We sell pool gear online and want our own cordless tracked pool cleaner, about 40,000 a year. The buyer has a family pool of up to 150 m2 and 3 m deep, and wants the floor, the walls and the waterline scrubbed without a hose or cable in the water. It has to cover that floor at least twice on one charge, and run 3.5 hours on the floor. We'll advertise 22,000 litres an hour and a 180 micron filter, so it must do both. It should hold at least 2.4 litres of dirt, and the filter has to come out in one piece with 1.5 kg of wet leaves in it. Sealing to IPX8 at full depth.

One person lifts it out of the pool, so keep it under 10.5 kg dry and let the water run out within ten seconds or so. The grip must take 275 N. To leave room for padding in a carton that still ships as a parcel, the cleaner itself can be at most 500 mm long, 460 wide and 270 high.

Nobody from a shop will ever set it up or repair it. Parcels get dropped and shaken, and nothing may come loose or start leaking because of it. Hair, string and twigs are the other thing that sends machines back, so the owner has to be able to clean the filter, take off the brush and clear the pump without tools. It lives in chlorinated water and strong sun, with sand in everything that turns.

## Design

Three loads pull against each other. On the floor the cleaner must sink and run for hours, on a wall it must weigh almost nothing, and out of the water one hand carries all of it. I start with the water, because it sizes the pump, the battery and the wall grip.

**Where the water goes**

22,000 L/h is 6.1 L/s. I draw it through a 160 x 30 inlet in the floor, up into a basket, out through the mesh, forward over a dry box and up through an axial impeller to an outlet on top. The jet then pushes the tracks against whatever they stand on.

The obvious alternative is to stack the pump on the basket. The basket's body ends 150 above the ground, and motor, seals, impeller and duct need 135 more. That makes 285 against a limit of 270, and the pump would have to come off to empty the filter. So the pump stands ahead of the basket.

The impeller is 78 across in an 80.4 bore. With a 26 hub the throat has about 45.5 cm2, so the water moves at 1.3 m/s. The blades' 46 pitch at 2,850 rpm would advance 2.2 m/s, which leaves room for slip. I estimate 3.6 kPa through the whole path, or 22 W of water power. At about half efficiency that takes 0.15 N m, and the motor gives 0.17.

**Staying on the wall**

The outlet grille has about 33 cm2 free, so the jet leaves at 1.85 m/s and pushes with 6.1 x 1.85 = 11 N. Suction under the floor should add about 6 N. At a friction of 0.5, those 17 N hold 8.5 N along the wall.

Foam floats high and forward bring the weight under water to an estimated 0.45 kg, or 4.4 N. What is left carries about 0.4 L lifted out of the water, roughly the front half of the brush. On paper it can scrub the waterline, but it can't hang there with its whole nose out. Half the brush out already uses up all the grip, so the new pump motor asked for under Flow must also give a stronger jet here. The floor's run time won't pay for it, as the pump slows there.

**Three motors, not four**

Each track needs its own motor for steering. The brush could have a third gearmotor, but that adds about 430 g and another shaft through the dry wall. Instead each front wheel carries a 64-tooth internal ring, module 2. One 16-tooth gear drives it from the motor, and a second one takes power out to that side's brush half.

A 36 mm gearmotor gives 0.5 N m at 100 rpm, so the wheel turns at 25 rpm and the track runs at 0.19 m/s. The bent fins take about 3 N x 44 mm = 0.13 N m. The other 0.37 N m becomes 1.5 N m at the wheel, or 20 N for each track, well above what friction can use on a wall. The price is that the brush stops whenever the tracks do.

The motor pinion is located by the side plate and the wheel, and floats on the shaft's flat. The dry box therefore needn't line up exactly with the wheels, and the side plate takes most of the tooth force before it reaches the shaft and its seals. Wheels turn on acetal bushes on 316 axles, with about 0.25 of play on the diameter once they are pressed in, so that sand doesn't jam them. The TPE tracks go on stretched by 1%: 160 mm2 x 1% x 20 MPa = 32 N. There is no tensioner to clog, and none to take up wear either, so the life test must show that they stay on as the stretch creeps out.

**Keeping the dry side dry**

Motors, battery and main board share one box of glass-filled PBT. Three metres of water is 29 kPa. On the cover's 118 mm span, 4 thick, that gives 0.029 x 118² / (2 x 4²) = 13 MPa. A 3 mm silicone cord is squeezed by 23% under 20 screws. The relief valve opens at 0.5 bar, which puts about 76 N on each screw.

Every shaft leaves through two 8 x 16 x 5 lip seals with grease between them. Outside leads end in screwed M8 plugs, so the box is closed and leak-tested once and isn't opened again to fit them.

On the floor the pump slows to 2,200 rpm and the machine draws 37 W. Over 3.5 h that is 130 Wh. Twelve 18650 cells, six in series and two in parallel, hold 21.6 V x 6 Ah = 130 Wh. Ten would last only 2.9 h. The cells have a welded case of their own, as a second barrier.

**Pieces and how they are made**

At 40,000 a year nearly every shaped plastic piece is injection moulded, with 1 degree of draft on most outer walls and 3.5 where mould halves shut beside an edge. The outer covers are ASA for the sun, the tub behind them is ABS, and the small gears and bushes are acetal. Side plates and wheels are glass-filled PBT for stiffness. Brush cores are sawn from extruded tube, axles are cold headed, motor brackets and battery tabs are stamped, and flaps and mesh are die-cut. Motors, seals, cells, sonars, connectors and screws are bought.

**Hands, parcels and hair**

The grip is a bar across the front of a hand well, with a flange about 4 thick and 13 deep behind the shell's bridge. If the flange carried 275 N alone over 143 mm, it would see 275 x 143 / 8 / 113 mm3 = 44 MPa, about ASA's limit. The well's wall and the bridge share the load, but I want that worked out, down to the shell's screw towers, and then proved.

The lid opens by hand and the basket lifts out by a bow that runs from clip to clip, so 15 N of leaves doesn't bend the clips open. The outlet grille unclips to bare the impeller. A child could do that while it spins, so a switch under the grille must stop the pump. The brush pulls down and out: its middle support should let go at about 15 N and each end at about 25 N. The owner must first turn both halves until their slots point up, which needs a picture in the lid.

For the parcel, machine screws get thread locker and ribs in the lid stop 0.8 above the basket's handle. The gearmotors worry me most, since each hangs from its front face on 2 mm sheet. At 20 g, 84 N acting 40 mm behind the face puts about 140 MPa in the bracket's bend. The softest sheet of this grade yields near that, so the sheet must be 3 thick, for 140 x (2/3)² = 62 MPa, and it still needs a drop test. The brush, about 0.4 kg, would pull with some 78 N, more than its clips hold, so the padding must bear it from below.

**Putting it together**

The gearmotors go into the box first, then their seals from outside, the battery, the main board, the gasket, and the cover with the pump motor. After the leak test come impeller and duct, and the core is screwed into the tub. Side plates, gears, wheels and tracks follow, then basket, nose, floats, hand well, lead plugs, shell and brush. The shell's screws are reached from below, with the tracks on but the brush off.

**Against the brief**

- Size: met, 444 x 412 x 243 against 500 x 460 x 270. The wheel caps set the width.
- Mass: met, 9.3 kg against 10.5.
- Floor covered twice: not shown until a run in a pool maps it. 0.19 m/s x 0.29 m x 3.5 h is 690 m2, over four times 150 m2 before turns and overlaps, which may take 390 of it.
- Run time: 3.5 h with new cells and nothing in reserve, so to be tested. Aged cells will miss it. It needs 3.5 Ah cells: 21.6 V x 7 Ah = 151 Wh gives 4.1 h new, and 3.5 h with a seventh lost. The seals asked for under Flow load the pump more and eat into that, so the 37 W must be measured with them in. Wall work at full power takes up to about 80 W (61 for the pump, 10 for each track) and lasts under two hours.
- Flow: 22,000 L/h at the outlet, to be tested. About a sixth leaks in through seams, so the inlet and filter get only some 18,300. Counted there, it misses. Seals must close the seams. The filter then gets 22,000 / 18,300 = 1.2 times the water, which could take the pump's torque to 0.15 x 1.2² = 0.22 N m against 0.17, so its motor must be worked out anew. It also misses on the floor, where 2,200 rpm gives about 17,000 at the outlet. Full power there would take up to 80 W x 3.5 h = 280 Wh, so I ask the buyer: may 22,000 be advertised for full power only?
- Filter: volume met. 183 x 133 x 118 inside, less 0.15 L for the chimney, is about 2.7 L against 2.4. The mesh is 180 micron, but gaps of up to 1 mm behind the cover's two clips, and of about 0.7 mm round the inlet's throat, let coarser grains past it. So does the rim when the flow lifts the cover by its 0.8 mm of play, because the skirt leaves 0.5 all round. 180 micron is missed until all three are closed. The basket needs soft lips there, which mustn't push the clips out of their windows.
- Filter lifted with 1.5 kg: to be tested.
- Walls: to be tested, with 8.5 N of grip against 4.4 N of weight. Waterline: only with the front half of the brush out of the water, and open until the stronger jet is worked out and tried.
- IPX8 at 3 m: to be tested on every box, and on the light bar's pod outside it.
- Draining in ten seconds: two flapped grilles should do it in about five. To be tested.
- Grip at 275 N, parcel drops, and life in sun, sand and chlorine: to be tested.
- Shipping as a parcel: open. Over 100 Wh, lithium packs generally travel as class 9 dangerous goods, so this one needs a carrier that takes it, besides the UN 38.3 test that every lithium pack needs.
- Cleaning without tools: met for the filter, whose catch, bow and clips work by hand. The brush needs some 65 N in all to come off, and the grille's notches, about 4 mm wide, give only a fingernail's hold, so both are to be tested. Taking the impeller off needs a screwdriver. That misses the brief for hair under it, so a locking knob must replace the shaft screw.
- 40,000 a year: the processes suit it; tooling is not costed.

**Still open**

- The model that follows has none of these changes yet.
- Its release waits for all of them, the larger cells included, and for the buyer's answer.

design.py (build123d, millimetres) builds the pieces and their assembly, and ends with product, the parts list, where each made piece names the folder of its shop programs. Its other words: bodies: what moves as one, the first standing still; joins: how the copies of a body hold; joints: a tree, each at 0 in the pose drawn; after: joints that move first; holds_by: the pair that keeps a setting, or hand, or load; couples: gears, screws, belts and cables; rolls: how it runs on the floor; cables: drawn only; order: each copy with the way it comes from, and how far; show: about six seconds of the product at work; comes_out: pulls right out; along: threaded on before the wire is fixed; limbs: a latch, tab or flap that bends as part of its piece; carries: the load of its use; yearly: how many are made in a year; spec: the ratings, loads, sizes and flows of such a product; drives: what moves each axis; tools: tool points with their payload. Part 1 of 4:

FILE: design.py
"""Cordless tracked pool cleaner. The nose points to -y, its left side is +x, and its tracks stand on z = 0."""

from functools import cache
from math import acos, atan2, cos, degrees, hypot, pi, radians, sin, sqrt, tan

from build123d import *


# Moulding
DRAFT, RIB_DRAFT, SEAT_DRAFT = 1, 0.6, 0.55
WALL, THIN_WALL, RIB = 3, 2.5, 1.8
CORNER_R, ROOT_R, RIB_ROOT_R = 1.5, 0.9, 0.7  # inside corners between walls, at the roots of ribs and bosses, and at those that must stay slim
SHUT_OFF = 3.5  # lean of an edge beside which the halves of a mould shut on each other

# Screws for plastics: shank, pilot, clearance hole, boss
SMALL, MEDIUM, LARGE = (2.9, 2.4, 3.2, 6.4), (3.5, 2.8, 3.9, 7.6), (4.2, 3.4, 4.6, 8.8)
SHANK, PILOT, CLEAR, BOSS = range(4)

# Tracks
TRACK_X, TRACK_WIDTH, TRACK_THICK = 157, 40, 4
TRACK_GRIP = 2.5  # each end of the free loop lies this far inside its wheel: it goes on stretched by 1%, which is 32 N in TPE of 85 Shore A
TREAD_HIGH, TREAD_ROOT, TREAD_TIP = 2.5, 3.6, 2.2
TRACK_LUGS, FRONT_GROOVES, REAR_GROOVES = 81, 36, 30
LUG_HIGH, LUG_ROOT, LUG_TIP, LUG_FROM, LUG_TO = 4, 5, 3.2, 16.5, 36.5  # inner teeth
FRONT_Y, FRONT_Z = -143, 76
FRONT_RIM = FRONT_Z - TREAD_HIGH - TRACK_THICK
TRACK_PITCH = 2 * pi * (FRONT_RIM + TRACK_THICK / 2) / FRONT_GROOVES
REAR_RIM = REAR_GROOVES * TRACK_PITCH / (2 * pi) - TRACK_THICK / 2
RIM_STEP = FRONT_RIM - REAR_RIM
SLACK_RUN = TRACK_PITCH * (TRACK_LUGS - (FRONT_GROOVES + REAR_GROOVES) / 2) / 2
WHEELBASE = SLACK_RUN - RIM_STEP**2 / SLACK_RUN
CENTRES, LEAN = hypot(WHEELBASE, RIM_STEP), degrees(atan2(RIM_STEP, WHEELBASE))
REAR_Y, REAR_Z = FRONT_Y + WHEELBASE, FRONT_Z - RIM_STEP
LOOP_BASE = WHEELBASE - 2 * TRACK_GRIP
LOOP_CENTRES, LOOP_LEAN = hypot(LOOP_BASE, RIM_STEP), degrees(atan2(RIM_STEP, LOOP_BASE))

# Wheels, along their axles from the inboard face
WHEEL_X, WHEEL_WIDE, WEB_AT, RIM_WALL, RIM_CORING = 158, 36, 13, 2.4, (4.4, 2.2)
HUB_D, HUB_FROM, HUB_TO, SPOKES = 23, 8.5, 31.5, 6
AXLE_BORE, AXLE_GRIP, AXLE_D, AXLE_HEAD, AXLE_TAP, AXLE_TAP_DEEP, AXLE_CHAMFER = 12, 0.08, 11.9, (16, 2), 6, 13, 0.6
BUSH_D, BUSH_LONG, BUSH_FLANGE, BUSH_KEY, BUSH_PLAY, WET_PLAY = 16, 9, (21, 1.3), (2.4, 3), 0.35, 0.2
AXLE_WASHER = (6.4, 18, 1.6)  # ISO 7093 M6

# Wheel caps and side covers
CAP_X = WHEEL_X + WHEEL_WIDE
CAP_HIGH, CAP_RING, CAP_RIBS, CAP_WELL = 12, 22, 18, 3
CAP_SCREW_SHARE = 0.45
COVER_HIGH, COVER_WELL = 6, 9  # side covers
COVER_SCREWS = [(u, v) for u, half in ((92, 40), (218, 36)) for v in (-half, half)]
SIDE_SONAR_AT = (156, 0)

# Ring gear in each front wheel, with the motor's pinion and the brush gear inside it
MODULE, RING_TEETH, PINION_TEETH, GEAR_FACE, BACKLASH, PRESSURE_ANGLE = 2, 64, 16, 12, 0.3, 20
RATIO = RING_TEETH / PINION_TEETH
GEAR_CENTRES = MODULE * (RING_TEETH - PINION_TEETH) / 2
GEAR_X, JOURNAL_D, JOURNAL_LONG, JOURNAL_PLAY = WHEEL_X + 0.5, 16, 13, 0.3
MOTOR_Y, MOTOR_Z = FRONT_Y + GEAR_CENTRES, FRONT_Z

# Brush
BRUSH_WIDTH, BRUSH_GAP, BRUSH_R, SLEEVE_D = 289.6, 5, 44.5, 51
BRUSH_HALF = (BRUSH_WIDTH - BRUSH_GAP) / 2
BRUSH_PRESS = 1  # the fins reach this far past the tracks: floor or wall always bends a row, by up to 6 at the tips, which takes 3 N in TPE of 60 Shore A
BRUSH_Z = BRUSH_R - BRUSH_PRESS
BRUSH_Y = FRONT_Y - sqrt(GEAR_CENTRES**2 - (FRONT_Z - BRUSH_Z) ** 2)
FIN_ROWS, FIN_WIDE, FIN_PITCH, FIN_ROOT, FIN_TIP, FIN_LEAST = 18, 25, 37, 2, 1.4, 3
FIN_START, FIN_TURN = {1: 24, -1: 31}, {1: 0, -1: 20}  # the fins that face forward: first full one from the middle, and degrees above level
TUBE_D, TUBE_WALL, PLUG_DEEP = 46, 3, 14.5
SUPPORT_THICK, SUPPORT_PIN, TENON, CLIP_AT, CLIP_THICK, BARB = 3.6, (10, 13), 14, 16, 3.2, 0.9
TONGUE, TONGUE_LONG, SLOT_DEEP, JAW_THICK, JAW_BARB, JAW_ROOT, SLOT_EARS = (12, 7), 8, 9, 1.4, 1, 19.4, 12  # the brush's coupling

# Side plates
PLATE_X, PLATE_DEEP, PLATE_PROUD, PLATE_BEAD = 146, 10.5, 3.5, (4, 0.7)  # the bead round its rim: width, height
PLATE_SCREWS = [(-112, 32), (-108, 112), (10, 28), (10, 116), (120, 32), (120, 100)]  # y, z
SPIGOT_X, PLATE_PILOTS, PLATE_SLOT = 151, 2, 1.4  # the first two cups, beside the gears, place the plate; the others are slots, longer by this

# Chassis behind the nose
TUB_HALF, TUB_FRONT, TUB_REAR, TUB_CORNER, FLOOR_Z, TUB_TOP = 145, -131, 208, 32, 14, 150
TUB_STERN = (180, 62)  # the floor ends at this y and the stern rises to this z
HOOD_Z = 91
DECK_Z = HOOD_Z + WALL
TOWERS, TOWER_TOP, TOWER_D = [(98, -147), (-98, -147)], 182, 16.4
BAY_TOWERS, BAY_TOWER_TOP, TOWER_BORE = [(side * 124, y) for side in (1, -1) for y in (44, 164)], 157, 11.8
INLET, INLET_Y, THROAT_TOP = (160, 30), 66, 36
STRIP, STRIP_Y, STRIP_BARS = (230, 16, 10), 98, (62, -62)
DRAINS, DRAIN_SLOTS, DRAIN_FLAP, DRAIN_HINGE_Y = [(62, 148), (-62, 148)], 7, (92, 52, 1.5), 126
BAR_SCREWS, BAR = (-30, 30), (84, 10, 3)
SOCKET_D, SOCKET_Z, SOCKET_LONG, SOCKET_CUP, SOCKET_LEAD = 16, 104, 20, (12, 12), 3.5  # cup: bore and depth round its terminals
PLUG_HOLE = 11.5  # lets a lead's moulded plug through

# Nose: the plan of its band at each height, as y of the front, x of its corner, and two points further back
NOSE_END = -122
NOSE_ROWS = [(HOOD_Z, -212, 77, (116, -178), (137, -146), 144), (DECK_Z, -212, 77, (116, -178), (137, -146), 144), (98, -211.6, 77, (115.7, -177.7), (136.6, -146), 143.6),
             (108, -196, 78, (104, -174), (123, -146), 133.5), (128, -195, 77.5, (103.3, -173.3), (122.1, -146), 132.6)]
GRIP_PATCH, GRIP_RIBS, RAMP_PANEL, GROOVE_LINE = 80, 6, 110, (1.3, 0.45)
NOSE_SCREWS, NOSE_GATE = [(66, -186), (-66, -186), (116, -136), (-116, -136)], (NOSE_ROWS[1][-1], NOSE_END - 2.5)

# Shell. Each row: y, half width at the crease, then shoulder, valley and roof edge as (x, z), and the crown's height
SKIN, CREASE_Z, CREASE_STEP, SKIRT_Z = 2.8, 153, 1, 100
SHELL_ROWS = [
    (-205, 79, (77, 167), (70, 175), (52, 177), 178),
    (-192, 97, (94, 173), (84, 187), (58, 194), 196),
    (-174, 113, (109, 179), (94, 201), (64, 214), 217),
    (-152, 127, (121, 184), (103, 211), (68, 229), 234),
    (-128, 137, (131, 186), (111, 216), (72, 236), 242),
    (-104, 141, (136, 187), (114, 217), (76, 238), 244),
    (-82, 151, (147, 186), (120, 212), (80, 237), 243.5),
    (-60, 179, (176, 188), (128, 197), (88, 236), 242),
    (-32, 184, (181, 190), (132, 192), (92, 233), 239),
    (5, 184, (181, 188), (132, 189), (94, 227), 234),
    (48, 183, (180, 185), (132, 186), (94, 220), 226),
    (92, 181, (178, 182), (131, 183), (94, 211), 217),
    (132, 178, (175, 178), (129, 179), (92, 201), 206),
    (166, 173, (170, 174), (125, 175), (90, 190), 195),
    (192, 162, (159, 170), (118, 172), (85, 180), 183),
    (210, 143, (140, 166), (106, 168), (76, 171), 173),
    (222, 116, (114, 162), (90, 164), (64, 165), 166),
]
SHELL_FRONT, SHELL_REAR, FENDER_WIDEST = -202.5, 221.5, -3
SHELL_RIM = [(-215, 108.5), (-196, 109.5), (-122, 124), (-112, 151.5), (-82, 151.5), (230, 129)]  # y, z
NOTCH, NOTCH_CORNER, FANG_R, NOTCH_BEVEL = [(76.6, 109), (69, 168)], 16, 7, (3.6, 1.8)  # x, z of its side; the bevel's width and depth
CHEEK_X = 77
FENDER_VENTS, FENDER_VENT = [(side * 157, y) for side in (1, -1) for y in (-54, -46, -38)], (14, 3)  # let the air out as it sinks

# Hand well, with the button and the light bar in its back wall
WELL_Y, WELL, WELL_TOP, WELL_DRAFT, WELL_FLOOR, GRIP_Z, WELL_MOUTH = -166, (147, 47), 242, 1.5, 117, 171, -180
WELL_SCREWS, WELL_GATE = [(46, -160), (-46, -160)], (22, -160)
GRIP_FLANGE, GRIP_THICK = [(74, -170), (72.5, -184), (60, -196.6)], 4.2  # stiffens the grip bar, behind the shell's bridge
LIGHT_BAR, LIGHT_Z, BUTTON_D, BUTTON_Z = (85, 15), 199, 13, 217
POD, POD_Y, POD_Z, POD_DEEP, POD_WALL, POD_EARS = (94, 46), -138, 207, 14, 2, [(53, -10), (-53, -10)]
POD_BOARD, POD_BOARD_AT, POD_POSTS, SWITCH_HIGH = (86, 38), 8, [(22, 11), (-22, 11)], 1.9
SONAR_D, SONAR_FLANGE, SONAR_LONG, FRONT_SONAR_Z = 20, (26, 2), 16, 146

# Top panel and lid
TOP_HALF, TOP_FRONT, TOP_REAR, TOP_CORNER, SEAM, LID_Y = 108, -120, 184, 34, 0.8, 17
BAY, BAY_Y = (200, 150), 101
PANEL_SCREWS = [(x, y, z) for y, z in ((-96, 220), (-22, 218)) for x in (-72, 72)]
GRILLE_D, GRILLE_RINGS, GRILLE_Z, GRILLE_CLIP, GRILLE_BARB, COLLAR_Z = 90, (22, 31.4), 233, (10, 1.5), 0.6, 220
HINGE_Y, HINGE_Z, HINGE_X, HINGE_PIN, HINGE_ARM, HINGE_R, HINGE_BAND, LID_OPENS = -9, 222, 40, (5, 6), 5.6, 26.6, 10, 100
CATCH, CATCH_Z, CATCH_BARB, CATCH_ROOT, CATCH_BEND, CATCH_GIVES = (22, 1.6), 182, 1.1, (159, 193), (165.8, 161), 5

# Dry box
BOX, BOX_Y, BOX_CORNER, BOX_WALL, BOX_FLOOR, BOX_RIM, BOX_TOP = (228, 131), -56, 15, 4, 27.5, 108, 156
FLANGE, SCREW_OUT, CORD, GROOVE = 13, 8.5, 3, (4, 2.3)
BOX_FEET, GATE_DIMPLE = [(x, y) for x in (-58, 58) for y in (-100, -20)], (10, 0.8)
SEAL, SEAL_GRIP = (8, 16, 5), 0.2  # DIN 3760 shaft seal, and its rubber jacket's oversize
SEAL_X, SEAT_DEEP = 122, 2 * SEAL[2]  # each shaft has two seals, one behind the other, with grease between them
BULKHEADS, FITTING_D = {"side sonar": (-92, -10), "pod": (-72, -10), "front sonar": (-52, -10), "charger": (52, -10)}, 12
BULKHEAD_HIGH, LEAD_PLUG, PLUG_THREAD = 11, (10, 20), (8, 6)  # M8 round connectors to IEC 61076-2-104
WATER_SENSOR_AT, TEST_PLUG_AT = (72, -10), (92, -10)
FLOAT, FLOAT_AT, FLOAT_POSTS = (44, 72, 44), (83, -76), (-20, 20)
CHEEK_FLOAT_FROM, CHEEK_FLOAT_TO, CHEEK_FLOAT_TOP, CHEEK_FLOAT_WALL = (66, -175.6), -122.5, 208, 14
FORK_AT, FORK_TOP = (-54, -98), 190

# Gearmotors, with the usual 36 face: pilot 22, four M3 on a circle of 28
GEARMOTOR, MOTOR_PILOT, MOTOR_CIRCLE, MOTOR_X, SHAFT_END = (36, 32, 48), 22, 28, 100, 139
SHAFT_D, SHAFT_FLAT, FLAT_LONG, SHAFT_TAP, SHAFT_LEAD, PILOT_PLAY = 8, 7, 15, 4, (2, 0.75), 0.04  # lead-in for the seals, to DIN 3760
PINION_FLOAT = 2  # room along the shaft, each way
SHEET, BRACKET_HALF, BRACKET_FOOT, BRACKET_SCREWS = 2, 19, 50, [(92, -67), (92, -45)]

# Pump, with the usual 57 face: pilot 25, four M4 on a circle of 38
PUMP_Y, PUMP_MOTOR, PUMP_PILOT, PUMP_CIRCLE, PUMP_FACE, PUMP_PLATE, PUMP_HOLES = -68, (57, 46), 25, 38, 143, 72, 60
PUMP_PILOT_HIGH, PUMP_COLLAR = 5, 29.4  # the pilot reaches through the plate into a collar of the cover
IMPELLER_D, IMPELLER_HUB, IMPELLER_Z, IMPELLER_HIGH = 78, 26, 178, 18
BLADES, BLADE_PITCH, BLADE_SWEEPS, BLADE_THICK, BLADE_EDGE, BLADE_Z = 3, 46, (62, 26), 2.4, 1, 9  # sweeps: degrees at root and tip
PUMP_SHAFT_END = IMPELLER_Z + FLAT_LONG
DUCT_BORE, DUCT_FROM, DUCT_TO, DUCT_CIRCLE, DUCT_LIP, VANES, VANES_Z = 80.4, 172, 232, 108, 2, 7, 212
DUCT_NOTCH = COLLAR_Z - 6.5 - DUCT_FROM  # the floor of its notches, from its foot

# Battery, 6S2P of 18650 cells in two blocks
CELL, CELL_PITCH, BLOCK_X, BATTERY_Y = (18.4, 65), 19.5, 50, -35
HOLDER, HOLDER_DEEP, TAB_THICK = (61, 42), 8, 0.3
CASE, CASE_HIGH, CASE_EARS = (170, 76), 46, [(91, 20), (-91, 20)]
VENT_AT, VENT_D, VENT_PATCH = (0, -20), 10, (18, 0.3)
INSULATOR, INSULATOR_WINDOW, TAP_RISE = (58, 38, 0.3), 7, 8
TRAY_Z = BOX_FLOOR + BOX_WALL
CELL_Z = TRAY_Z + THIN_WALL + HOLDER[1] / 2
PCB = 1.6
BMS, BMS_HOLES, BMS_POST = (36, 66), [(0, -28), (0, 28)], 9
MAIN_BOARD, MAIN_HOLES, MAIN_POST = (160, 70), [(x, y) for x in (-74, 74) for y in (-29, 29)], 8
MAIN_Z = TRAY_Z + THIN_WALL + CASE_HIGH + MAIN_POST

BASKET, BASKET_Z, BASKET_HIGH, BASKET_DRAFT, BASKET_WALL, BASKET_CORNER = (192, 142), 30, 120, 2, 2.2, 12
MESH, MESH_FROM, MESH_TO, MESH_LONG, MESH_SHORT, MESH_LAP = 0.3, 14, 94, 158, 108, 4
CHIMNEY_HIGH, FLAP, FLAP_SCREW_Y, CHIMNEY_BARS = 24, (176, 53, 2), 23.5, (-28, 28)
HANDLE, HANDLE_FLANGE, BASKET_RIM, BASKET_CLIP, BASKET_BARB, GUIDE_HIGH = (180, 18, 36), 9, 3, (20, 15, 9), 1.4, 22
BASKET_SKIRT, BASKET_PLAY = 13, 0.5  # the cover's skirt round the basket's rim
BARB_HOOK, BARB_PLAY = 20, 0.8  # barbs and their windows lean back by this angle, so that a load draws the clips in


# ---------------------------------------------------------------- features that many pieces share


def polygon(points, r=0):
    """A closed outline, with its corners rounded to r."""
    with BuildSketch(mode=Mode.PRIVATE) as sketch:
        turning = sum(a[0] * b[1] - a[1] * b[0] for a, b in zip(points, [*points[1:], points[0]]))
        Polygon(*(points if turning > 0 else points[::-1]), align=None)
        if r:
            fillet(sketch.vertices(), r)
    return sketch.sketch


def oblong(size, r=0, at=(0, 0), grow=0):
    """A rectangle with corners of radius r, grown all round."""
    with BuildSketch(mode=Mode.PRIVATE) as sketch:
        with Locations(at):
            wide, long = size[0] + 2 * grow, size[1] + 2 * grow
            if 2 * r >= min(size[:2]):
                SlotOverall(max(wide, long), min(wide, long), rotation=90 * (long > wide))
            elif r:
                RectangleRounded(wide, long, r + grow)
            else:
                Rectangle(wide, long)
    return sketch.sketch


def drafted(sketch, z0, z1, draft=DRAFT, on=Plane.XY):
    """Solids that have the sketch's size at z0 and narrow toward z1."""
    way = Vector(0, 0, abs(z1 - z0))
    faces = [face if face.normal_at().Z > 0 else -face for face in sketch.faces()]
    solids = [Solid.extrude_taper(face, way, draft) if draft else Solid.extrude(face, way) for face in faces]
    return [(solid.mirror(Plane.XY) if z1 < z0 else solid).moved(on.location * Pos(0, 0, z0)) for solid in solids]


def pad(sketch, z0, z1, draft=DRAFT, on=Plane.XY, mode=Mode.ADD):
    add(drafted(sketch, z0, z1, draft, on), mode=mode)


def pocket(sketch, z0, z1, draft=DRAFT, on=Plane.XY):
    pad(sketch, z0, z1, draft, on, Mode.SUBTRACT)


def rounded(solids, z, r):
    """Those solids, with the edges of their ends at z rounded to r."""
    return [solid.fillet(r, solid.edges().filter_by_position(Axis.Z, z - 0.01, z + 0.01)) for solid in solids]


def rooted(solids, z, r=ROOT_R):
    """Ribs or bosses that stand on or hang from the level z, each with a fillet round its root."""
    out = []
    for solid in solids:
        middle = solid.center()
        base = drafted(oblong((1000, 1000)), z, z + (-1 if middle.Z > z else 1), 0)[0]
        whole = solid.fuse(base)
        root = whole.faces().filter_by_position(Axis.Z, z - 0.01, z + 0.01).sort_by(SortBy.AREA)[-1].inner_wires()[0]
        out.append(whole.fillet(r, root.edges()).cut(base).solid())
    return out


def inside_corners(part, edges):
    """Those of a part's edges at which two faces meet in a sharp inside corner."""
    sides = {edge: [] for edge in edges}
    for face in part.faces():
        for edge in face.edges():
            if edge in sides:
                sides[edge].append(face)
    corners = []
    for edge, faces in sides.items():
        a, b = (face.normal_at(edge @ 0.5) for face in (faces[0], faces[-1]))
        if a.get_angle(b) > 45 and part.is_inside(edge @ 0.5 + (a - b).normalized() * 0.1):
            corners.append(edge)
    return corners


def over(outline, edges):
    """The long edges that follow that outline, seen from above."""
    line = outline.wire()
    return [edge for edge in edges if edge.length > 25 and all(line.distance_to(((edge @ t).X, (edge @ t).Y, 0)) < 0.5 for t in (0.1, 0.5, 0.9))]


def pins(places, d, z0, z1, draft=RIB_DRAFT, on=Plane.XY):
    """Round solids of diameter d at z0 that narrow toward z1."""
    high = abs(z1 - z0)
    pin = Solid.make_cone(d / 2, d / 2 - high * tan(radians(draft)), high) if draft else Solid.make_cylinder(d / 2, high)
    return [pin.moved(on.location * Location((x, y, z0), (180 * (z1 < z0), 0, 0))) for x, y in places]


def bosses(places, d, z0, z1, draft=RIB_DRAFT, on=Plane.XY):
    add(pins(places, d, z0, z1, draft, on))


def holes(places, d, z0, z1, draft=0, on=Plane.XY):
    add(pins(places, d, z0, z1, draft, on), mode=Mode.SUBTRACT)


def pilots(places, size, z0, z1, on=Plane.XY):
    """Cored holes in which screws of that size form their thread, from the mouth at z0."""
    holes(places, size[PILOT] + 0.1, z0, z1, SEAT_DRAFT, on)


def waisted(places, d, z0, z1, draft=SEAT_DRAFT):
    """Seats from z0 up to z1, cored from both ends, of diameter d where the two pins meet."""
    for end in (z0, z1):
        holes(places, d + lean(z1 - z0, draft), end, (z0 + z1) / 2, draft)


def blades(lines, thick, z0, z1):
    """Ribs along lines (a, b), that thick at their root z0."""
    return [rib.moved(Location(((a[0] + b[0]) / 2, (a[1] + b[1]) / 2, 0), (0, 0, degrees(atan2(b[1] - a[1], b[0] - a[0])))))
            for a, b in lines for rib in drafted(oblong((hypot(b[0] - a[0], b[1] - a[1]), thick)), z0, z1, RIB_DRAFT)]


def ribs(lines, z0, z1, thick=RIB):
    add(blades(lines, thick, z0, z1))


def across(points, x0, x1, r=0):
    """A side profile (y, z), carried from x0 to x1."""
    return drafted(polygon(points, r), x0, x1, 0, Plane.YZ)[0]


def turned(points):
    """A profile (radius, z) turned about z."""
    return Solid.revolve(Plane.XZ * polygon(points).face(), 360, Axis.Z)


def polar(r, angle, at=(0, 0)):
    return at[0] + r * cos(radians(angle)), at[1] + r * sin(radians(angle))


def circle_of(count, r, start=0, at=(0, 0)):
    return [polar(r, start + 360 * k / count, at) for k in range(count)]


def spokes(count, r0, r1, start=0, at=(0, 0)):
    return list(zip(circle_of(count, r0, start, at), circle_of(count, r1, start, at)))


def lean(high, draft=DRAFT):
    """How far a drafted face moves in over that height."""
    return high * tan(radians(draft))


ORIGIN = [(0, 0)]
REARWARD = Plane(origin=(0, 0, 0), x_dir=(-1, 0, 0), z_dir=(0, 1, 0))  # its x is -x, its y is z
SIDEWAYS = {1: Plane.YZ, -1: Plane(origin=(0, 0, 0), x_dir=(0, -1, 0), z_dir=(-1, 0, 0))}


# ---------------------------------------------------------------- shell, top panel and lid


def smoothed(points):
    """Two points to each span of the smooth curve that runs inside a chain of points, from its first to its last."""
    chain = [points[0] * 2 - points[1], *points, points[-1] * 2 - points[-2]]
    out = []
    for a, b, c, d in zip(chain, chain[1:], chain[2:], chain[3:]):
        out += [(a + b * 4 + c) / 6, (a + (b + c) * 23 + d) / 48]
    return [*out, points[-1]]


@cache
def skin_net():
    """The shell's surface above the crease, as points across each section."""
    sections = []
    for y, half, shoulder, valley, roof, crown in SHELL_ROWS:
        side = [(half, CREASE_Z), shoulder, valley, roof, (roof[0] * 0.4, crown)]
        sections.append(smoothed([Vector(x, y, z) for x, z in side] + [Vector(-x, y, z) for x, z in side[::-1]]))
    return list(zip(*(smoothed(list(line)) for line in zip(*sections))))


@cache
def skin(depth=0):
    """The solid that the shell's surface encloses, at that depth under it."""
    net, wires = skin_net(), []
    for k, row in enumerate(net):
        before, after, points = net[max(k - 1, 0)], net[min(k + 1, len(net) - 1)], []
        for i, point in enumerate(row):
            at_crease = i in (0, len(row) - 1)
            tangent = Vector(0, 0, 1 if i == 0 else -1) if at_crease else (row[i + 1] - row[i - 1]).normalized()
            out, along = Vector(tangent.Z, 0, -tangent.X), after[i] - before[i]
            steep = hypot(1, along.dot(out) / along.Y)
            points.append(point - out * depth * steep)
            if i == 0:
                ledge = points[0].X + CREASE_STEP * steep
                skirt = [(ledge, CREASE_Z - 2 * CREASE_STEP), (ledge + lean(CREASE_Z - SKIRT_Z) * steep, SKIRT_Z - depth)]
        corners = [points[-1], *(Vector(-x, point.Y, z) for x, z in skirt), *(Vector(x, point.Y, z) for x, z in skirt[::-1]), points[0]]
        roof = Edge.make_spline(points, parameters=list(range(len(points))))
        wires.append(Wire([roof, *(Edge.make_line(a, b) for a, b in zip(corners, corners[1:]))]))
    ends = oblong((500, SHELL_REAR - SHELL_FRONT - 2 * depth), at=(0, (SHELL_REAR + SHELL_FRONT) / 2))
    return (Solid.make_loft(wires) & drafted(ends, SKIRT_Z - 10, 260, 1.5)[0]).solid()


def ceiling(x, y):
    """Height of the shell's inside over that point."""
    return max(point.Z for point, normal in skin(SKIN).find_intersection_points(Axis((x, y, 0), (0, 0, 1))))


def sunk_skin(drop):
    """The shell's inside, lowered."""
    return skin(SKIN).moved(Pos(0, 0, -drop))


def top_outline(grow=0):
    return oblong((2 * TOP_HALF, TOP_REAR - TOP_FRONT), TOP_CORNER, (0, (TOP_FRONT + TOP_REAR) / 2), grow)


def well_outline(grow=0):
    return oblong(WELL, WELL[1] / 2, (0, WELL_Y), grow)


def tub_outline(grow=0):
    with BuildSketch(mode=Mode.PRIVATE) as plan:
        add(oblong((2 * TUB_HALF, TUB_REAR - TUB_FRONT), 0, (0, (TUB_FRONT + TUB_REAR) / 2), grow))
        fillet(plan.vertices().group_by(Axis.Y)[-1], TUB_CORNER + grow)
        fillet(plan.vertices().group_by(Axis.Y)[0], 8 + grow)
    return plan.sketch


def notch(grow=0):
    """The opening between the fangs, seen from ahead."""
    (x0, z0), (x1, z1) = NOTCH
    side = [(x0 + 3 * FANG_R, SKIRT_Z - 10), (x0 + 3 * FANG_R, z0 + grow), (x0 + grow, z0 + grow), (x1 + grow, z1 + grow)]
    with BuildSketch(mode=Mode.PRIVATE) as outline:
        add(polygon([*side, *((-x, z) for x, z in side[::-1])]))
        fillet(outline.vertices().group_by(Axis.Y)[-1], NOTCH_CORNER + grow)
        fillet(outline.vertices().group_by(Axis.Y)[1].filter_by(lambda p: abs(p.X) < x0 + FANG_R), FANG_R - grow / 2)
    return outline.sketch


def nose_face():
    """The plane of the shell's front, placed as the notch is drawn."""
    return Plane(Pos(0, SHELL_FRONT, SKIRT_Z - 10) * Rot(-1.5, 0, 0) * Pos(0, 0, 10 - SKIRT_Z) * REARWARD.location)


def under_rim(lift=0):
    """All that lies under the shell's rim, and in the notch of its nose with its bevel."""
    below = across([*((y, z + lift) for y, z in SHELL_RIM), (SHELL_RIM[-1][0], 60), (SHELL_RIM[0][0], 60)], -250, 250)
    (wide, deep), face = NOTCH_BEVEL, nose_face().location
    bevel = Solid.make_loft([(face * Pos(0, 0, y) * notch(lift + wide * (1 - y / deep))).wire() for y in (-0.5, deep + 0.1)], ruled=True)
    return [below, bevel, *drafted(notch(lift), SHELL_RIM[0][0], WELL_MOUTH, 0, REARWARD)]


HINGES = [(HINGE_X, HINGE_Y), (-HINGE_X, HINGE_Y)]
CRADLE, ARM_SLOT = (HINGE_ARM + 2 * HINGE_PIN[1] + 1, HINGE_PIN[0] + 0.5), HINGE_ARM + 1.4
CATCH_Y, COLLAR_BORE = BAY_Y + BAY[1] / 2, DUCT_BORE + 4.7


def shell_openings():
    """What is sunk into the shell from above: the well's hole, the catch's lead-in, screw cups and cradles for the lid's pins."""
    cuts = drafted(well_outline(SKIN + 0.3), WELL_TOP, 160, WELL_DRAFT)
    lead_in = across([(CATCH_Y - 5, CATCH_Z + 0.8), (CATCH_Y, CATCH_Z + 0.8), (CATCH_Y + 4, CATCH_Z + 12), (CATCH_Y - 5, CATCH_Z + 12)], -CATCH[0], CATCH[0])
    cuts.append(lead_in & drafted(oblong((CATCH[0] + 2, 10), at=(0, CATCH_Y + 3), grow=lean(12, SHUT_OFF)), CATCH_Z + 13, CATCH_Z, SHUT_OFF)[0])
    for x, y, z in PANEL_SCREWS:
        cuts += pins([(x, y)], MEDIUM[BOSS] + 2, z + 22, z, DRAFT)
    for x, y in HINGES:
        cuts += drafted(oblong(CRADLE, 0, (x, y), lean(20)), HINGE_Z + 20, HINGE_Z, DRAFT)
        cuts += pins([(y, HINGE_Z)], CRADLE[1], x - CRADLE[0] / 2, x + CRADLE[0] / 2, 0, Plane.YZ)
    return cuts


def shell_room():
    """The room under the skin, with the corner over its rear wall rounded."""
    low, high = (skin(SKIN).split(Plane.XY.offset(CREASE_Z + 2), keep).solid() for keep in (Keep.BOTTOM, Keep.TOP))
    return low.fuse(high.fillet(SKIN / 2, high.faces().sort_by(Axis.Y)[-1].edges().filter_by_position(Axis.Z, CREASE_Z + 3, TOWER_TOP)))


@cache
def make_shell():
    with BuildPart() as underside:  # all that hangs under the skin
        pad(tub_outline(0.9), 245, TUB_TOP, RIB_DRAFT)  # closes the tub
        pocket(tub_outline(-1.7), TUB_TOP - 1, 246, RIB_DRAFT)
        pocket(oblong((400, 200), at=(0, SHELL_RIM[4][0] - 100)), TUB_TOP - 1, 246, DRAFT)
        bosses(BAY_TOWERS, LARGE[BOSS] + 0.8, 210, BAY_TOWER_TOP)
        bosses(TOWERS, LARGE[BOSS] + 0.2, 225, TOWER_TOP)
        for side in (1, -1):
            pad(oblong((3.6, 27), at=(side * (CHEEK_X + 1.1), -189.5)), 215, WELL_FLOOR + 1, RIB_DRAFT)
        for x, y, z in PANEL_SCREWS:
            bosses([(x, y)], MEDIUM[BOSS] + 6.5, z + 22, z - THIN_WALL, DRAFT)
        for place in HINGES:
            pad(oblong(CRADLE, 0, place, 2.6), HINGE_Z + 20, HINGE_Z - 4.5)
        bosses([(0, PUMP_Y)], DUCT_BORE + 9.8, 245, COLLAR_Z, DRAFT)
        pad(oblong((CATCH[0] + 10, 6), at=(0, CATCH_Y + 1)), 192, CATCH_Z)
    with BuildPart() as room:
        add(shell_room())
        add((drafted(top_outline(3.6), 255, 160, 0)[0] - sunk_skin(SKIN + 0.2)).solids(), mode=Mode.SUBTRACT)
        add(underside.part, mode=Mode.SUBTRACT)
    with BuildPart() as shell:
        add(skin())
        add(room.part, mode=Mode.SUBTRACT)
        add(under_rim(), mode=Mode.SUBTRACT)
        add((drafted(top_outline(), 255, 160, 0)[0] - sunk_skin(0.1)).solids(), mode=Mode.SUBTRACT)  # recess for panel and lid
        add(shell_openings(), mode=Mode.SUBTRACT)
        pocket(oblong(BAY, 16, (0, BAY_Y)), 155, 250, 0)
        for x, y in HINGES:
            pocket(oblong((ARM_SLOT, 52), at=(x, y + 15)), 200, 250, 0)
        holes([(0, PUMP_Y)], COLLAR_BORE, COLLAR_Z, 250, DRAFT)
        for place in FENDER_VENTS:
            pocket(oblong(FENDER_VENT, FENDER_VENT[1] / 2, place), 180, 210, 0)
        holes([place[:2] for place in PANEL_SCREWS], MEDIUM[CLEAR], 205, 230)
        for places, mouth in ((TOWERS, TOWER_TOP), (BAY_TOWERS, BAY_TOWER_TOP)):
            for place in places:
                pilots([place], LARGE, mouth, round(ceiling(*place) - 0.5, 1))
        for outline, r in ((tub_outline(0.2), SKIN / 2), (tub_outline(-2), SKIN / 2), (top_outline(3.6), ROOT_R), (top_outline(), SEAM - 0.2)):  # the skirt's root and the recess's step
            fillet(inside_corners(shell.part, over(outline, shell.edges())), r)
        roots = shell.edges().filter_by(lambda e: e.length > 25 and (e @ 0.5).Z > TUB_TOP - 10 and e.geom_type != GeomType.CIRCLE and (e.is_closed or (e @ 0.5).Y < WELL_MOUTH))
        fillet(inside_corners(shell.part, roots), ROOT_R)  # round the collar, the bosses and the cheeks
    return shell.part


def top_plate(y0, y1):
    """The stretch of the skin that fills the shell's recess from y0 to y1."""
    with BuildSketch(mode=Mode.PRIVATE) as plan:
        add(top_outline(-SEAM))
        add(oblong((400, y1 - y0), at=(0, (y0 + y1) / 2)), mode=Mode.INTERSECT)
    return skin() & drafted(plan.sketch, 160, 255, 0)[0]


@cache
def make_top_panel():
    """Dark panel behind the well, round the pump's outlet"""
    with BuildPart() as room:
        add(skin(SKIN))
        for x, y, z in PANEL_SCREWS:
            holes([(x, y)], MEDIUM[BOSS] + 0.6, z + 24, z, RIB_DRAFT)
        for x, y in HINGES:
            for side in (1, -1):  # keepers over the lid's pins
                pocket(oblong((3, HINGE_PIN[0] - 0.6), at=(x + side * (HINGE_ARM / 2 + 3.5), y)), HINGE_Z + 20, HINGE_Z + CRADLE[1] / 2)
    with BuildPart() as panel:
        add(top_plate(TOP_FRONT, LID_Y - SEAM))
        add(room.part, mode=Mode.SUBTRACT)
        holes([(0, PUMP_Y)], GRILLE_D + 2 * SEAM, COLLAR_Z, 250)
        for x, y, z in PANEL_SCREWS:
            pilots([(x, y)], MEDIUM, z, round(ceiling(x, y), 1))
        for x, y in HINGES:
            pocket(oblong((HINGE_ARM + 2, 20), at=(x, LID_Y)), 210, 250, 0)
    return panel.part


GRILLE_CLIP_X, GRILLE_TOP = COLLAR_BORE / 2 - 1, 245


def clip_slab():
    """As wide as the grille's clips and their notches, which narrow toward the barbs."""
    return drafted(oblong((2 * GRILLE_D, GRILLE_CLIP[0] + 2), at=(0, PUMP_Y)), GRILLE_TOP, VANES_Z, SHUT_OFF)[0]


@cache
def make_outlet_grille():
    """Finger guard, whose vanes straighten the jet. Two clips catch under the shell's collar; prised out at their notches, it bares the impeller and its screw"""
    centre, top, bore, thick, face = [(0, PUMP_Y)], GRILLE_TOP, DUCT_BORE / 2 - 1, GRILLE_CLIP[1], GRILLE_CLIP_X
    tip, barb = COLLAR_BORE / 2 + GRILLE_BARB, COLLAR_Z - 0.1
    with BuildPart() as rings:
        for r, wall in [(bore + 1.35, 2.7), *((r, 2) for r in GRILLE_RINGS[::-1])]:
            bosses(centre, 2 * r + wall, top, GRILLE_Z, DRAFT)
            holes(centre, 2 * r - wall + 2 * lean(top - GRILLE_Z), GRILLE_Z, top, DRAFT)
    with BuildPart() as flange:
        bosses(centre, GRILLE_D, top, GRILLE_Z - 5, 0)
        holes(centre, 2 * bore + 2, top, GRILLE_Z - 5)
        add(skin(SKIN), mode=Mode.SUBTRACT)
    with BuildPart() as grille:
        add(rings.part)
        bosses(centre, IMPELLER_HUB + 0.6, top, VANES_Z, DRAFT)
        ribs(spokes(VANES, GRILLE_RINGS[-1], bore + 1.2, 90, centre[0]), top, GRILLE_Z + 0.5, 2.2)
        ribs(spokes(VANES, IMPELLER_HUB / 2 - 1.6, bore - ROOT_R - 0.1, 90, centre[0]), top, VANES_Z + 1, 2.2)
        fillet(inside_corners(grille.part, grille.edges().filter_by(lambda e: abs((e % 0.5).Z) > 0.9 and e.length > 5)), ROOT_R)
        roof = round(ceiling(0, PUMP_Y))
        add(rounded(pins(centre, IMPELLER_HUB - 5, VANES_Z, roof, DRAFT), roof, ROOT_R), mode=Mode.SUBTRACT)
        add(flange.part)
        for way in (1, -1):
            add(clip_slab() & drafted(oblong((10, GRILLE_D), at=(way * (face + 4), PUMP_Y)), top, VANES_Z, 0)[0], mode=Mode.SUBTRACT)
            clip = [(face - thick - 0.4, top), (face - 0.3, top), (face, barb + 0.5), (tip, barb - 0.6), (tip, barb - 1.2), (face - 0.3, barb - 5), (face - thick + 0.1, barb - 5)]
            add(drafted(polygon([(-way * u, z) for u, z in clip]), PUMP_Y - GRILLE_D, PUMP_Y + GRILLE_D, 0, REARWARD)[0] & clip_slab())
        add(skin(), mode=Mode.INTERSECT)
    return grille.part


ARM_TOP = HINGE_Z + 6.6


def hinge_slab(x):
    return drafted(oblong((HINGE_ARM, 100), at=(x, HINGE_Y)), ARM_TOP, 180, RIB_DRAFT)[0]


def hinge_arm(x, solid=False):
    """A goose neck from the lid's underside to its pin; solid: all that lies under its upper edge, from side to side of the pin."""
    pin, heel, inner, outer, top = HINGE_PIN[0] / 2, HINGE_BAND - 2, HINGE_R, HINGE_R + HINGE_BAND, ARM_TOP - HINGE_Z
    crest, throat = ((pin + 0.1 - lean(z, SHUT_OFF), z) for z in (pin + 0.5, 0.5 - inner))
    nape = (inner + 0.2 - lean(top + 3, SHUT_OFF), -3)
    with BuildSketch(mode=Mode.PRIVATE) as profile:
        with BuildLine():
            if solid:
                Polyline(nape, (nape[0] + lean(20, SHUT_OFF), nape[1] + 20), (outer, 20), (outer, -60), (-heel - 9, -60), (-heel - 9, -inner), (-heel, -inner), (-4, 0), (pin + 0.1, 0), throat)
            else:
                Polyline(nape, (inner + 0.2, top), (outer + 0.2, top - 1.8), (outer, 0))
                RadiusArc((outer, 0), (0, -outer), outer)
                Polyline((0, -outer), (2 - heel, 3 - outer), (-heel, -inner), (-4, 0), (-pin, pin + 0.5), crest, throat)
            RadiusArc(throat, nape, -inner)
        make_face()
    arm = drafted(Pos(HINGE_Y, HINGE_Z) * profile.sketch, x - 4 * HINGE_ARM, x + 4 * HINGE_ARM, 0, Plane.YZ)[0]
    return arm if solid else arm & hinge_slab(x)


def catch_slab():
    """As wide as the catch, which narrows toward its bend."""
    top = CATCH_ROOT[1] + 10
    return drafted(oblong((CATCH[0] + 2 * lean(top - CATCH_Z - 6, SHUT_OFF), 40), at=(0, CATCH_BEND[0])), top, CATCH_BEND[1] - 5, SHUT_OFF)[0]


def catch_line():
    """The upper side of the catch's spring: down from the lid, round a bend, and up to the finger tab."""
    (y, z), (u, v), thick = CATCH_ROOT, CATCH_BEND, CATCH[1]
    return [(y + thick / 2, z + 2.5), (u - 1.5, v + 1.4), (u, v), (u + 1.5, v + 1.4), (CATCH_Y - 3, CATCH_Z), (CATCH_Y - 2.6, CATCH_Z + 9)]


@cache
def make_lid():
    """Lid over the basket, with two goose necks and a sprung catch"""
    (y, z), (u, v), (wide, thick), face, barb = CATCH_ROOT, CATCH_BEND, CATCH, CATCH_Y - 0.5, CATCH_Z - 0.7
    with BuildPart() as catch:
        hook = [(face - 0.3, CATCH_Z + 9), (face, barb), (CATCH_Y + CATCH_BARB, barb), (CATCH_Y + CATCH_BARB, barb - 0.6), (face - 2.2, barb - 4.5)]
        add(across([*catch_line(), *hook, (u + 3, v + 0.5), (u, v - 2), (u - 3, v + 0.6), (y - thick / 2 - 0.2, z + 2.5)], -wide, wide) & catch_slab())
    with BuildPart() as room:
        add(skin(SKIN))
        for side in (1, -1):
            stop, cheek = side * HANDLE[0] / 8, side * (wide / 2 + 2.6)
            add(blades([((stop, BAY_Y - 14), (stop, BAY_Y + 14))], RIB + 0.2, 218, BASKET_Z + BASKET_HIGH + HANDLE[2] + 0.8), mode=Mode.SUBTRACT)  # holds the basket down on the inlet
            add(blades([((cheek, y - 1.5), (cheek, CATCH_Y - 3))], RIB + 0.2, 202, v + 1), mode=Mode.SUBTRACT)  # keeps the pump from drawing past the catch
        add(blades([((x, y + HINGE_R + HINGE_BAND - 1.5), (x, y + 78)) for x, y in HINGES], THIN_WALL, 235, HINGE_Z - 5.5), mode=Mode.SUBTRACT)  # carry the goose necks' load into the lid
    with BuildPart() as lid:
        add(top_plate(LID_Y + SEAM, TOP_REAR))
        add(room.part, mode=Mode.SUBTRACT)
        pocket(oblong((wide + 2.8, 40), 1, (0, y + thick / 2 + 20)), 170, 210, 0)  # room for a finger
        add(catch.part)
        for x, y in HINGES:
            add(hinge_arm(x))
            bosses([(y, HINGE_Z)], HINGE_PIN[0], x - HINGE_ARM / 2 - HINGE_PIN[1], x + HINGE_ARM / 2 + HINGE_PIN[1], 0, Plane.YZ)
        underside = lid.faces().sort_by(SortBy.AREA)[-2:].sort_by(Axis.Z)[0]
        fillet(inside_corners(lid.part, underside.edges().filter_by_position(Axis.Y, LID_Y, CATCH_ROOT[0] - 20)), RIB_ROOT_R)
    return lid.part


# ---------------------------------------------------------------- nose and hand well


def nose_plan(row, inset=0, past=0, z=None):
    """The band's outline at one height, closed across its back."""
    height, front, corner, cheek, flank, end = row
    z = height if z is None else z
    side = [Vector(corner - 0.4 * inset, front + inset, z), Vector(cheek[0] - 0.75 * inset, cheek[1] + 0.65 * inset, z), Vector(flank[0] - 0.9 * inset, flank[1] + 0.4 * inset, z), Vector(end - inset + 0.2 * past, NOSE_END + past, z)]
    other = [Vector(-p.X, p.Y, z) for p in side[::-1]]
    return Face(Wire([Edge.make_spline(side), Edge.make_line(side[-1], other[0]), Edge.make_spline(other), Edge.make_line(other[-1], side[0])]))


def nose_body(share=0, past=0):
    """The nose as a solid; share 1 is the room inside it."""
    insets = (2.6, 4.2, 3.2, 2.6)
    drops = (share, 1.2 * share, 1.2 * share, -share)
    return Solid.make_loft([nose_plan(row, inset * share, past, row[0] - drop).outer_wire() for row, inset, drop in zip(NOSE_ROWS[1:], insets, drops)], ruled=True)


RAMP = [(NOSE_ROWS[3][1], NOSE_ROWS[3][0]), (WELL_MOUTH - 0.5, WELL_FLOOR)]
RAMP_END = [(RAMP[1][0] - 0.2 + lean(z - WELL_FLOOR + 2.9, SHUT_OFF), z) for z in (WELL_FLOOR - 2.9, 140)]  # where the ramp and its cheeks end


def over_ramp(drop=0, half=CHEEK_X + 3.8):
    (y0, z0), (y1, z1) = RAMP
    profile = [(y0 - 8, z0 - drop), (y0, z0 - drop), (y1, z1 - drop), (y1 + 10, z1 - drop), (y1 + 10, 140), (y0 - 8, 140)]
    return across(profile, -half - 1, half + 1) & drafted(oblong((2 * half, 60), at=(0, y1)), 140, DECK_Z)[0]

@cache
def make_nose():
    (y0, z0), (y1, z1) = RAMP
    with BuildPart() as room:
        add(nose_body(1, 1))
        ramp = across([(y0 - 2, z0 - 4.2), *RAMP_END, (y0 - 2, 140)], -90, 90)
        add(ramp & drafted(oblong((2 * CHEEK_X + 12.6, 60), at=(0, y1)), 140, DECK_Z)[0], mode=Mode.SUBTRACT)
        for x, y in NOSE_SCREWS[:2]:
            holes([(x, y)], MEDIUM[BOSS] + 0.4, z1, DECK_Z, RIB_DRAFT)
        for x, y in NOSE_SCREWS[2:]:
            holes([(x, y)], MEDIUM[BOSS] + 0.8, NOSE_ROWS[-1][0] + 1, DECK_Z, RIB_DRAFT)
            add(blades([((x, y), (x * 1.3, y))], THIN_WALL, NOSE_ROWS[-1][0] + 1, DECK_Z), mode=Mode.SUBTRACT)
    with BuildPart() as nose:
        add(nose_body())
        ribs([((side * 131.5, NOSE_END - 1.5), (side * (TUB_HALF - 1.5), NOSE_END - 1.5)) for side in (1, -1)], DECK_Z, SHELL_RIM[2][1] - 1.5, THIN_WALL)  # closes the tub's corners
        add(room.part, mode=Mode.SUBTRACT)
        add(over_ramp(), mode=Mode.SUBTRACT)
        roots = nose.edges().filter_by(lambda e: e.length > 10 and not e.is_closed and abs((e @ 0.5).Y - NOSE_SCREWS[2][1]) < THIN_WALL)
        fillet(inside_corners(nose.part, roots), RIB_ROOT_R)  # along the ribs of the rear bosses
        lip, brow = Vector(0, NOSE_ROWS[2][1], NOSE_ROWS[2][0]), Vector(0, y0, z0)
        slope = Plane(origin=(lip + brow) / 2, x_dir=(1, 0, 0), z_dir=Vector(1, 0, 0).cross(brow - lip))
        for k in range(GRIP_RIBS):
            pad(oblong((GRIP_PATCH, 2.2), at=(0, 2.8 * (k - (GRIP_RIBS - 1) / 2))), -0.2, 0.6, 40, slope)
        brow, head = (Vector(0, y, z) for y, z in RAMP)
        ramp = Plane(origin=(brow + head) / 2, x_dir=(1, 0, 0), z_dir=Vector(1, 0, 0).cross(head - brow))
        for face, wide, long in ((slope, GRIP_PATCH + 5, (brow - lip).length), (ramp, RAMP_PANEL, (head - brow).length)):  # lines that frame the patch and the ramp's panel
            for side in (1, -1):
                pocket(oblong((GROOVE_LINE[0], long - 1), at=(side * wide / 2, 0)), 0, -GROOVE_LINE[1], 40, face)
        pad(oblong((2, 4), at=(NOSE_GATE[0] - 1, NOSE_GATE[1])), DECK_Z, DECK_Z + 3)  # a flat for the gate
        pilots(NOSE_SCREWS, MEDIUM, DECK_Z, DECK_Z + 16)
        holes(NOSE_SCREWS[2:], MEDIUM[PILOT] + 1.4, NOSE_ROWS[-1][0], DECK_Z + 16, DRAFT)
    return nose.part


def well_back(z):
    """y of the inside of the well's back wall."""
    return WELL_Y + WELL[1] / 2 - lean(WELL_TOP - z, WELL_DRAFT)


def mouth_y(z):
    """The edge of the well's mouth at that height."""
    return WELL_MOUTH - lean(z - WELL_FLOOR, SHUT_OFF)


def well_mouth():
    return across([(mouth_y(100), 100), (mouth_y(GRIP_Z), GRIP_Z), (-215, GRIP_Z), (-215, 100)], -100, 100)


POD_SCREWS = [(x, POD_Z + z) for x, z in POD_EARS]


@cache
def make_hand_well():
    """Open to the front under its grip bar, so that a hand closes round the bar and the shell's bridge."""
    under, ledge = WELL_FLOOR - SKIN, mouth_y(GRIP_Z) - 0.2
    with BuildPart() as well:
        add(rounded(drafted(well_outline(SKIN), WELL_TOP, under, WELL_DRAFT), under, CORNER_R + SKIN))
        add(skin(), mode=Mode.INTERSECT)
        flange = drafted(polygon([*GRIP_FLANGE, *((-x, y) for x, y in GRIP_FLANGE[::-1])]), GRIP_Z, GRIP_Z + GRIP_THICK + 1, 0)[0]
        add(flange & across([(-200, GRIP_Z), (WELL_Y, GRIP_Z), (WELL_Y, GRIP_Z + GRIP_THICK + 0.2), (-200, GRIP_Z + GRIP_THICK - 0.3)], -100, 100))
        with BuildPart(mode=Mode.SUBTRACT):
            add(rounded(drafted(well_outline(), WELL_TOP, WELL_FLOOR, WELL_DRAFT), WELL_FLOOR, CORNER_R))
            add(across([(-200, GRIP_Z - 1), (ledge, GRIP_Z - 1), (ledge - 0.2, GRIP_Z + 2.8), (ledge - 1.2, GRIP_Z + 3.7), (-200, GRIP_Z + 4.1)], -100, 100), mode=Mode.SUBTRACT)  # finger ledge
        add(well_mouth(), mode=Mode.SUBTRACT)
        fillet(inside_corners(well.part, well.edges().filter_by_position(Axis.Z, GRIP_Z + 2, GRIP_Z + GRIP_THICK + 1)), SKIN / 2)
        add(rooted(pins(WELL_SCREWS, LARGE[BOSS] + 0.4, under, DECK_Z), under, CORNER_R))
        add(rooted(blades([((x * 0.95, y), (x / 4, y)) for x, y in WELL_SCREWS], 2.6, under, DECK_Z), under))
        pilots(WELL_SCREWS, LARGE, DECK_Z, WELL_FLOOR - 2.5)
        bosses(POD_SCREWS, SMALL[BOSS] + 0.4, well_back(POD_Z) + 1, POD_Y + POD_DEEP - THIN_WALL, on=REARWARD)
        pilots(POD_SCREWS, SMALL, POD_Y + POD_DEEP - THIN_WALL, POD_Y - 2.5, REARWARD)
        pocket(oblong(LIGHT_BAR, 3, (0, LIGHT_Z), 0.3), WELL_Y, POD_Y, 0, REARWARD)
        holes([(0, BUTTON_Z)], BUTTON_D + 0.6, WELL_Y, POD_Y, on=REARWARD)
        bosses([(0, FRONT_SONAR_Z)], SONAR_FLANGE[0], well_back(FRONT_SONAR_Z) + 1, well_back(FRONT_SONAR_Z) + 4, on=REARWARD)
        holes([(0, FRONT_SONAR_Z)], SONAR_D + 0.2, WELL_Y, POD_Y, on=REARWARD)
    return well.part


@cache
def make_left_cheek_float():
    """Closed-cell foam on a tower. Its wall and its foot plug the cheek, so that the pump draws through the basket; more of it would lift the nose off the floor"""
    (x, y), seat, wall = CHEEK_FLOAT_FROM, NOSE_ROWS[-1][0], CHEEK_FLOAT_WALL
    with BuildPart() as foam:
        pad(polygon([(x, y), (TUB_HALF, y), (TUB_HALF, CHEEK_FLOAT_TO), (x, CHEEK_FLOAT_TO)]), seat, CHEEK_FLOAT_TOP, RIB_DRAFT)
        add(across([(y + wall + lean(CHEEK_FLOAT_TOP - seat), seat + wall), (NOSE_END + 5, seat + wall), (NOSE_END + 5, CHEEK_FLOAT_TOP), (y + wall, CHEEK_FLOAT_TOP)], 0, TUB_HALF), mode=Mode.SUBTRACT)
        add(skin(SKIN + 0.5), mode=Mode.INTERSECT)
        pad(polygon([(73.8, y + 0.4), (95.5, y + 0.4), (105, y + 13), (73.8, y + 13)]), seat, DECK_Z, RIB_DRAFT)
        pocket(well_outline(SKIN + 0.2), WELL_TOP, seat, WELL_DRAFT)
        pocket(oblong((2 * GRIP_FLANGE[0][0] + 1, 20), at=(0, GRIP_FLANGE[0][1] - 9.5)), CHEEK_FLOAT_TOP, GRIP_Z - 0.5, RIB_DRAFT)
        holes(TOWERS[:1], TOWER_D - 2 * lean(seat - DECK_Z) - 0.8, seat, CHEEK_FLOAT_TOP, DRAFT)
    return foam.part


@cache
def make_right_cheek_float():
    return mirror(make_left_cheek_float(), Plane.YZ)


# ---------------------------------------------------------------- tracks, wheels and gears
# These are drawn about the front axle: x toward the rear axle, z outward.


def on_side(y, z):
    """Where a point of the left side lies in these coordinates."""
    return polar(hypot(y - FRONT_Y, z - FRONT_Z), degrees(atan2(z - FRONT_Z, y - FRONT_Y)) + LEAN)


def belt_outline(grow, centres=CENTRES):
    """The outline round both wheels' rims, grown."""
    front, rear, touch = FRONT_RIM + grow, REAR_RIM + grow, degrees(acos(RIM_STEP / centres))
    with BuildSketch(mode=Mode.PRIVATE) as outline:
        with BuildLine():
            ThreePointArc(polar(front, touch), (-front, 0), polar(front, -touch))
            Line(polar(front, -touch), polar(rear, -touch, (centres, 0)))
            ThreePointArc(polar(rear, -touch, (centres, 0)), (centres + rear, 0), polar(rear, touch, (centres, 0)))
            Line(polar(rear, touch, (centres, 0)), polar(front, touch))
        make_face()
    return outline.sketch


def lug_places():
    """One place to each pitch of the free loop, on the middle of its thickness, with x pointing outward."""
    front, rear, places = FRONT_RIM + TRACK_THICK / 2, REAR_RIM + TRACK_THICK / 2, []
    pitch = 2 * (front * radians(90 + LOOP_LEAN) + LOOP_BASE + rear * radians(90 - LOOP_LEAN)) / TRACK_LUGS
    for k in range(-(TRACK_LUGS // 2), TRACK_LUGS // 2 + 1):
        run = abs(k) * pitch - front * radians(90 + LOOP_LEAN)
        if run < 0:
            angle = 90 - LOOP_LEAN - degrees(run / front)
            x, y = polar(front, angle)
        elif run < LOOP_BASE:
            angle = 90 - LOOP_LEAN
            x, y = polar(run, -LOOP_LEAN, polar(front, angle))
        else:
            angle = 90 - LOOP_LEAN - degrees((run - LOOP_BASE) / rear)
            x, y = polar(rear, angle, (LOOP_CENTRES, 0))
        way = 1 if k >= 0 else -1
        places.append(Location((x, way * y), way * angle))
    return places


def tooth(root, tip, x0, x1):
    return polygon([(x0, -root / 2), (x1, -tip / 2), (x1, tip / 2), (x0, root / 2)])


@cache
def make_track():
    """Drawn at its free length. The wheels' grooves take its lugs, and their ends and the caps keep it on."""
    top = TRACK_THICK / 2 + TREAD_HIGH
    with BuildPart() as tread:
        pad(tooth(TREAD_ROOT + 0.6, TREAD_TIP, TRACK_THICK / 2 - 1, top), 0, TRACK_WIDTH, 0)
        chamfer(tread.faces().sort_by(Axis.X)[-1].edges().filter_by(Axis.Y), 1.5)
    with BuildPart() as track:
        with BuildSketch():
            add(belt_outline(TRACK_THICK, LOOP_CENTRES))
            add(belt_outline(0, LOOP_CENTRES), mode=Mode.SUBTRACT)
        extrude(amount=TRACK_WIDTH)
        with Locations(*lug_places()):
            add([tread.part, *drafted(tooth(LUG_ROOT + 0.2, LUG_TIP, 0.5 - TRACK_THICK / 2, -TRACK_THICK / 2 - LUG_HIGH), LUG_FROM, LUG_TO, 0)])
    return track.part


def gear_outline(teeth, r0, r1, thick):
    """Involute teeth from radius r0 to r1, that thick on the pitch circle; the first points along x."""
    pitch_r = MODULE * teeth / 2
    base_r = pitch_r * cos(radians(PRESSURE_ANGLE))
    involute = lambda r: tan(a := acos(min(base_r / r, 1))) - a
    half = lambda r: degrees(thick / (2 * pitch_r) + involute(pitch_r) - involute(r))
    start, step, edges = max(r0, base_r), 360 / teeth, []
    radii = (start, (start + r1) / 2, r1)
    for k in range(teeth):
        up, down = ([polar(r, k * step + way * half(r)) for r in radii] for way in (-1, 1))
        edges += [Edge.make_three_point_arc(*up), Edge.make_line(up[-1], down[-1]), Edge.make_three_point_arc(*down[::-1])]
        feet = [down[0], polar(start, (k + 1) * step - half(start))]
        if r0 < start:
            feet[1:1] = [polar(r0, k * step + half(start) + 0.8), polar(r0, (k + 1) * step - half(start) - 0.8)]
        edges += [Edge.make_line(a, b) for a, b in zip(feet, feet[1:])]
    return Face(Wire(edges))


GROOVE_FROM = LUG_FROM - 0.5 - (WHEEL_X - TRACK_X)


def cap_screws(rim):
    return circle_of(3, round(rim * CAP_SCREW_SHARE))


def wheel(rim, grooves, geared):
    """Spoked wheel, grooved for the track's lugs; the front one has the ring gear in its inboard half"""
    web_top, inside = WEB_AT + WALL, rim - LUG_HIGH - RIM_WALL
    with BuildPart() as part:
        bosses(ORIGIN, 2 * rim, GROOVE_FROM, 0)
        with BuildSketch(mode=Mode.PRIVATE) as grooved:
            Circle(rim)
            with PolarLocations(rim, grooves):
                add(tooth(LUG_ROOT + 0.9, LUG_TIP + 0.3, 1, -LUG_HIGH - 0.1), mode=Mode.SUBTRACT)
        pad(grooved.sketch, GROOVE_FROM, WHEEL_WIDE, RIB_DRAFT)
        add(rounded(pins(ORIGIN, 2 * inside, WHEEL_WIDE, web_top), web_top, CORNER_R), mode=Mode.SUBTRACT)
        with PolarLocations(rim, grooves, 180 / grooves):  # the rim is cored between its grooves
            add(rounded(drafted(tooth(*RIM_CORING, inside - rim - 3, -RIM_WALL), WHEEL_WIDE, web_top, RIB_DRAFT), web_top, ROOT_R - 0.2), mode=Mode.SUBTRACT)
        if geared:
            pitch_r = MODULE * RING_TEETH / 2
            pocket(gear_outline(RING_TEETH, pitch_r - 0.75 * MODULE, pitch_r + 1.25 * MODULE, pi * MODULE / 2 + BACKLASH), 0, WEB_AT, RIB_DRAFT)
        else:
            add(rounded(pins(ORIGIN, 2 * (rim - WALL), 0, WEB_AT), WEB_AT, CORNER_R), mode=Mode.SUBTRACT)
        with BuildSketch(Plane.XY.offset(WEB_AT)) as windows:
            Circle(GEAR_CENTRES - JOURNAL_D / 2 if geared else rim - 17)  # the small gears' hubs run on a closed ring
            Circle(HUB_D, mode=Mode.SUBTRACT)
            with PolarLocations(rim / 2, SPOKES):
                Rectangle(rim, 14, mode=Mode.SUBTRACT)
            fillet(windows.vertices(), 4)
        extrude(amount=WALL, mode=Mode.SUBTRACT)
        add(rooted(pins(ORIGIN, HUB_D, WEB_AT, HUB_FROM), WEB_AT, CORNER_R))
        add(rooted(pins(ORIGIN, HUB_D, web_top, HUB_TO), web_top, CORNER_R))
        add(rooted(blades(spokes(SPOKES, HUB_D / 2 - 1, inside + 0.6), 2.2, web_top, HUB_TO - 3), web_top))
        add(rooted(pins(cap_screws(rim), MEDIUM[BOSS] + 0.4, web_top, WHEEL_WIDE - CAP_WELL), web_top))
        pilots(cap_screws(rim), MEDIUM, WHEEL_WIDE - CAP_WELL, web_top - 0.5)
        waisted(ORIGIN, BUSH_D - 0.09 - lean(HUB_TO - HUB_FROM, SEAT_DRAFT), HUB_FROM, HUB_TO)
        chamfer(part.edges().filter_by(GeomType.CIRCLE).filter_by(lambda e: abs(e.radius - BUSH_D / 2) < 0.1), 0.5)
        for end, way in ((HUB_FROM, 1), (HUB_TO, -1)):
            pocket(oblong(BUSH_KEY, at=(BUSH_D / 2, 0), grow=0.1), end, end + way * (BUSH_LONG - 1), RIB_DRAFT)
    return part.part


@cache
def make_front_wheel():
    return wheel(FRONT_RIM, FRONT_GROOVES, True)


@cache
def make_rear_wheel():
    return wheel(REAR_RIM, REAR_GROOVES, False)
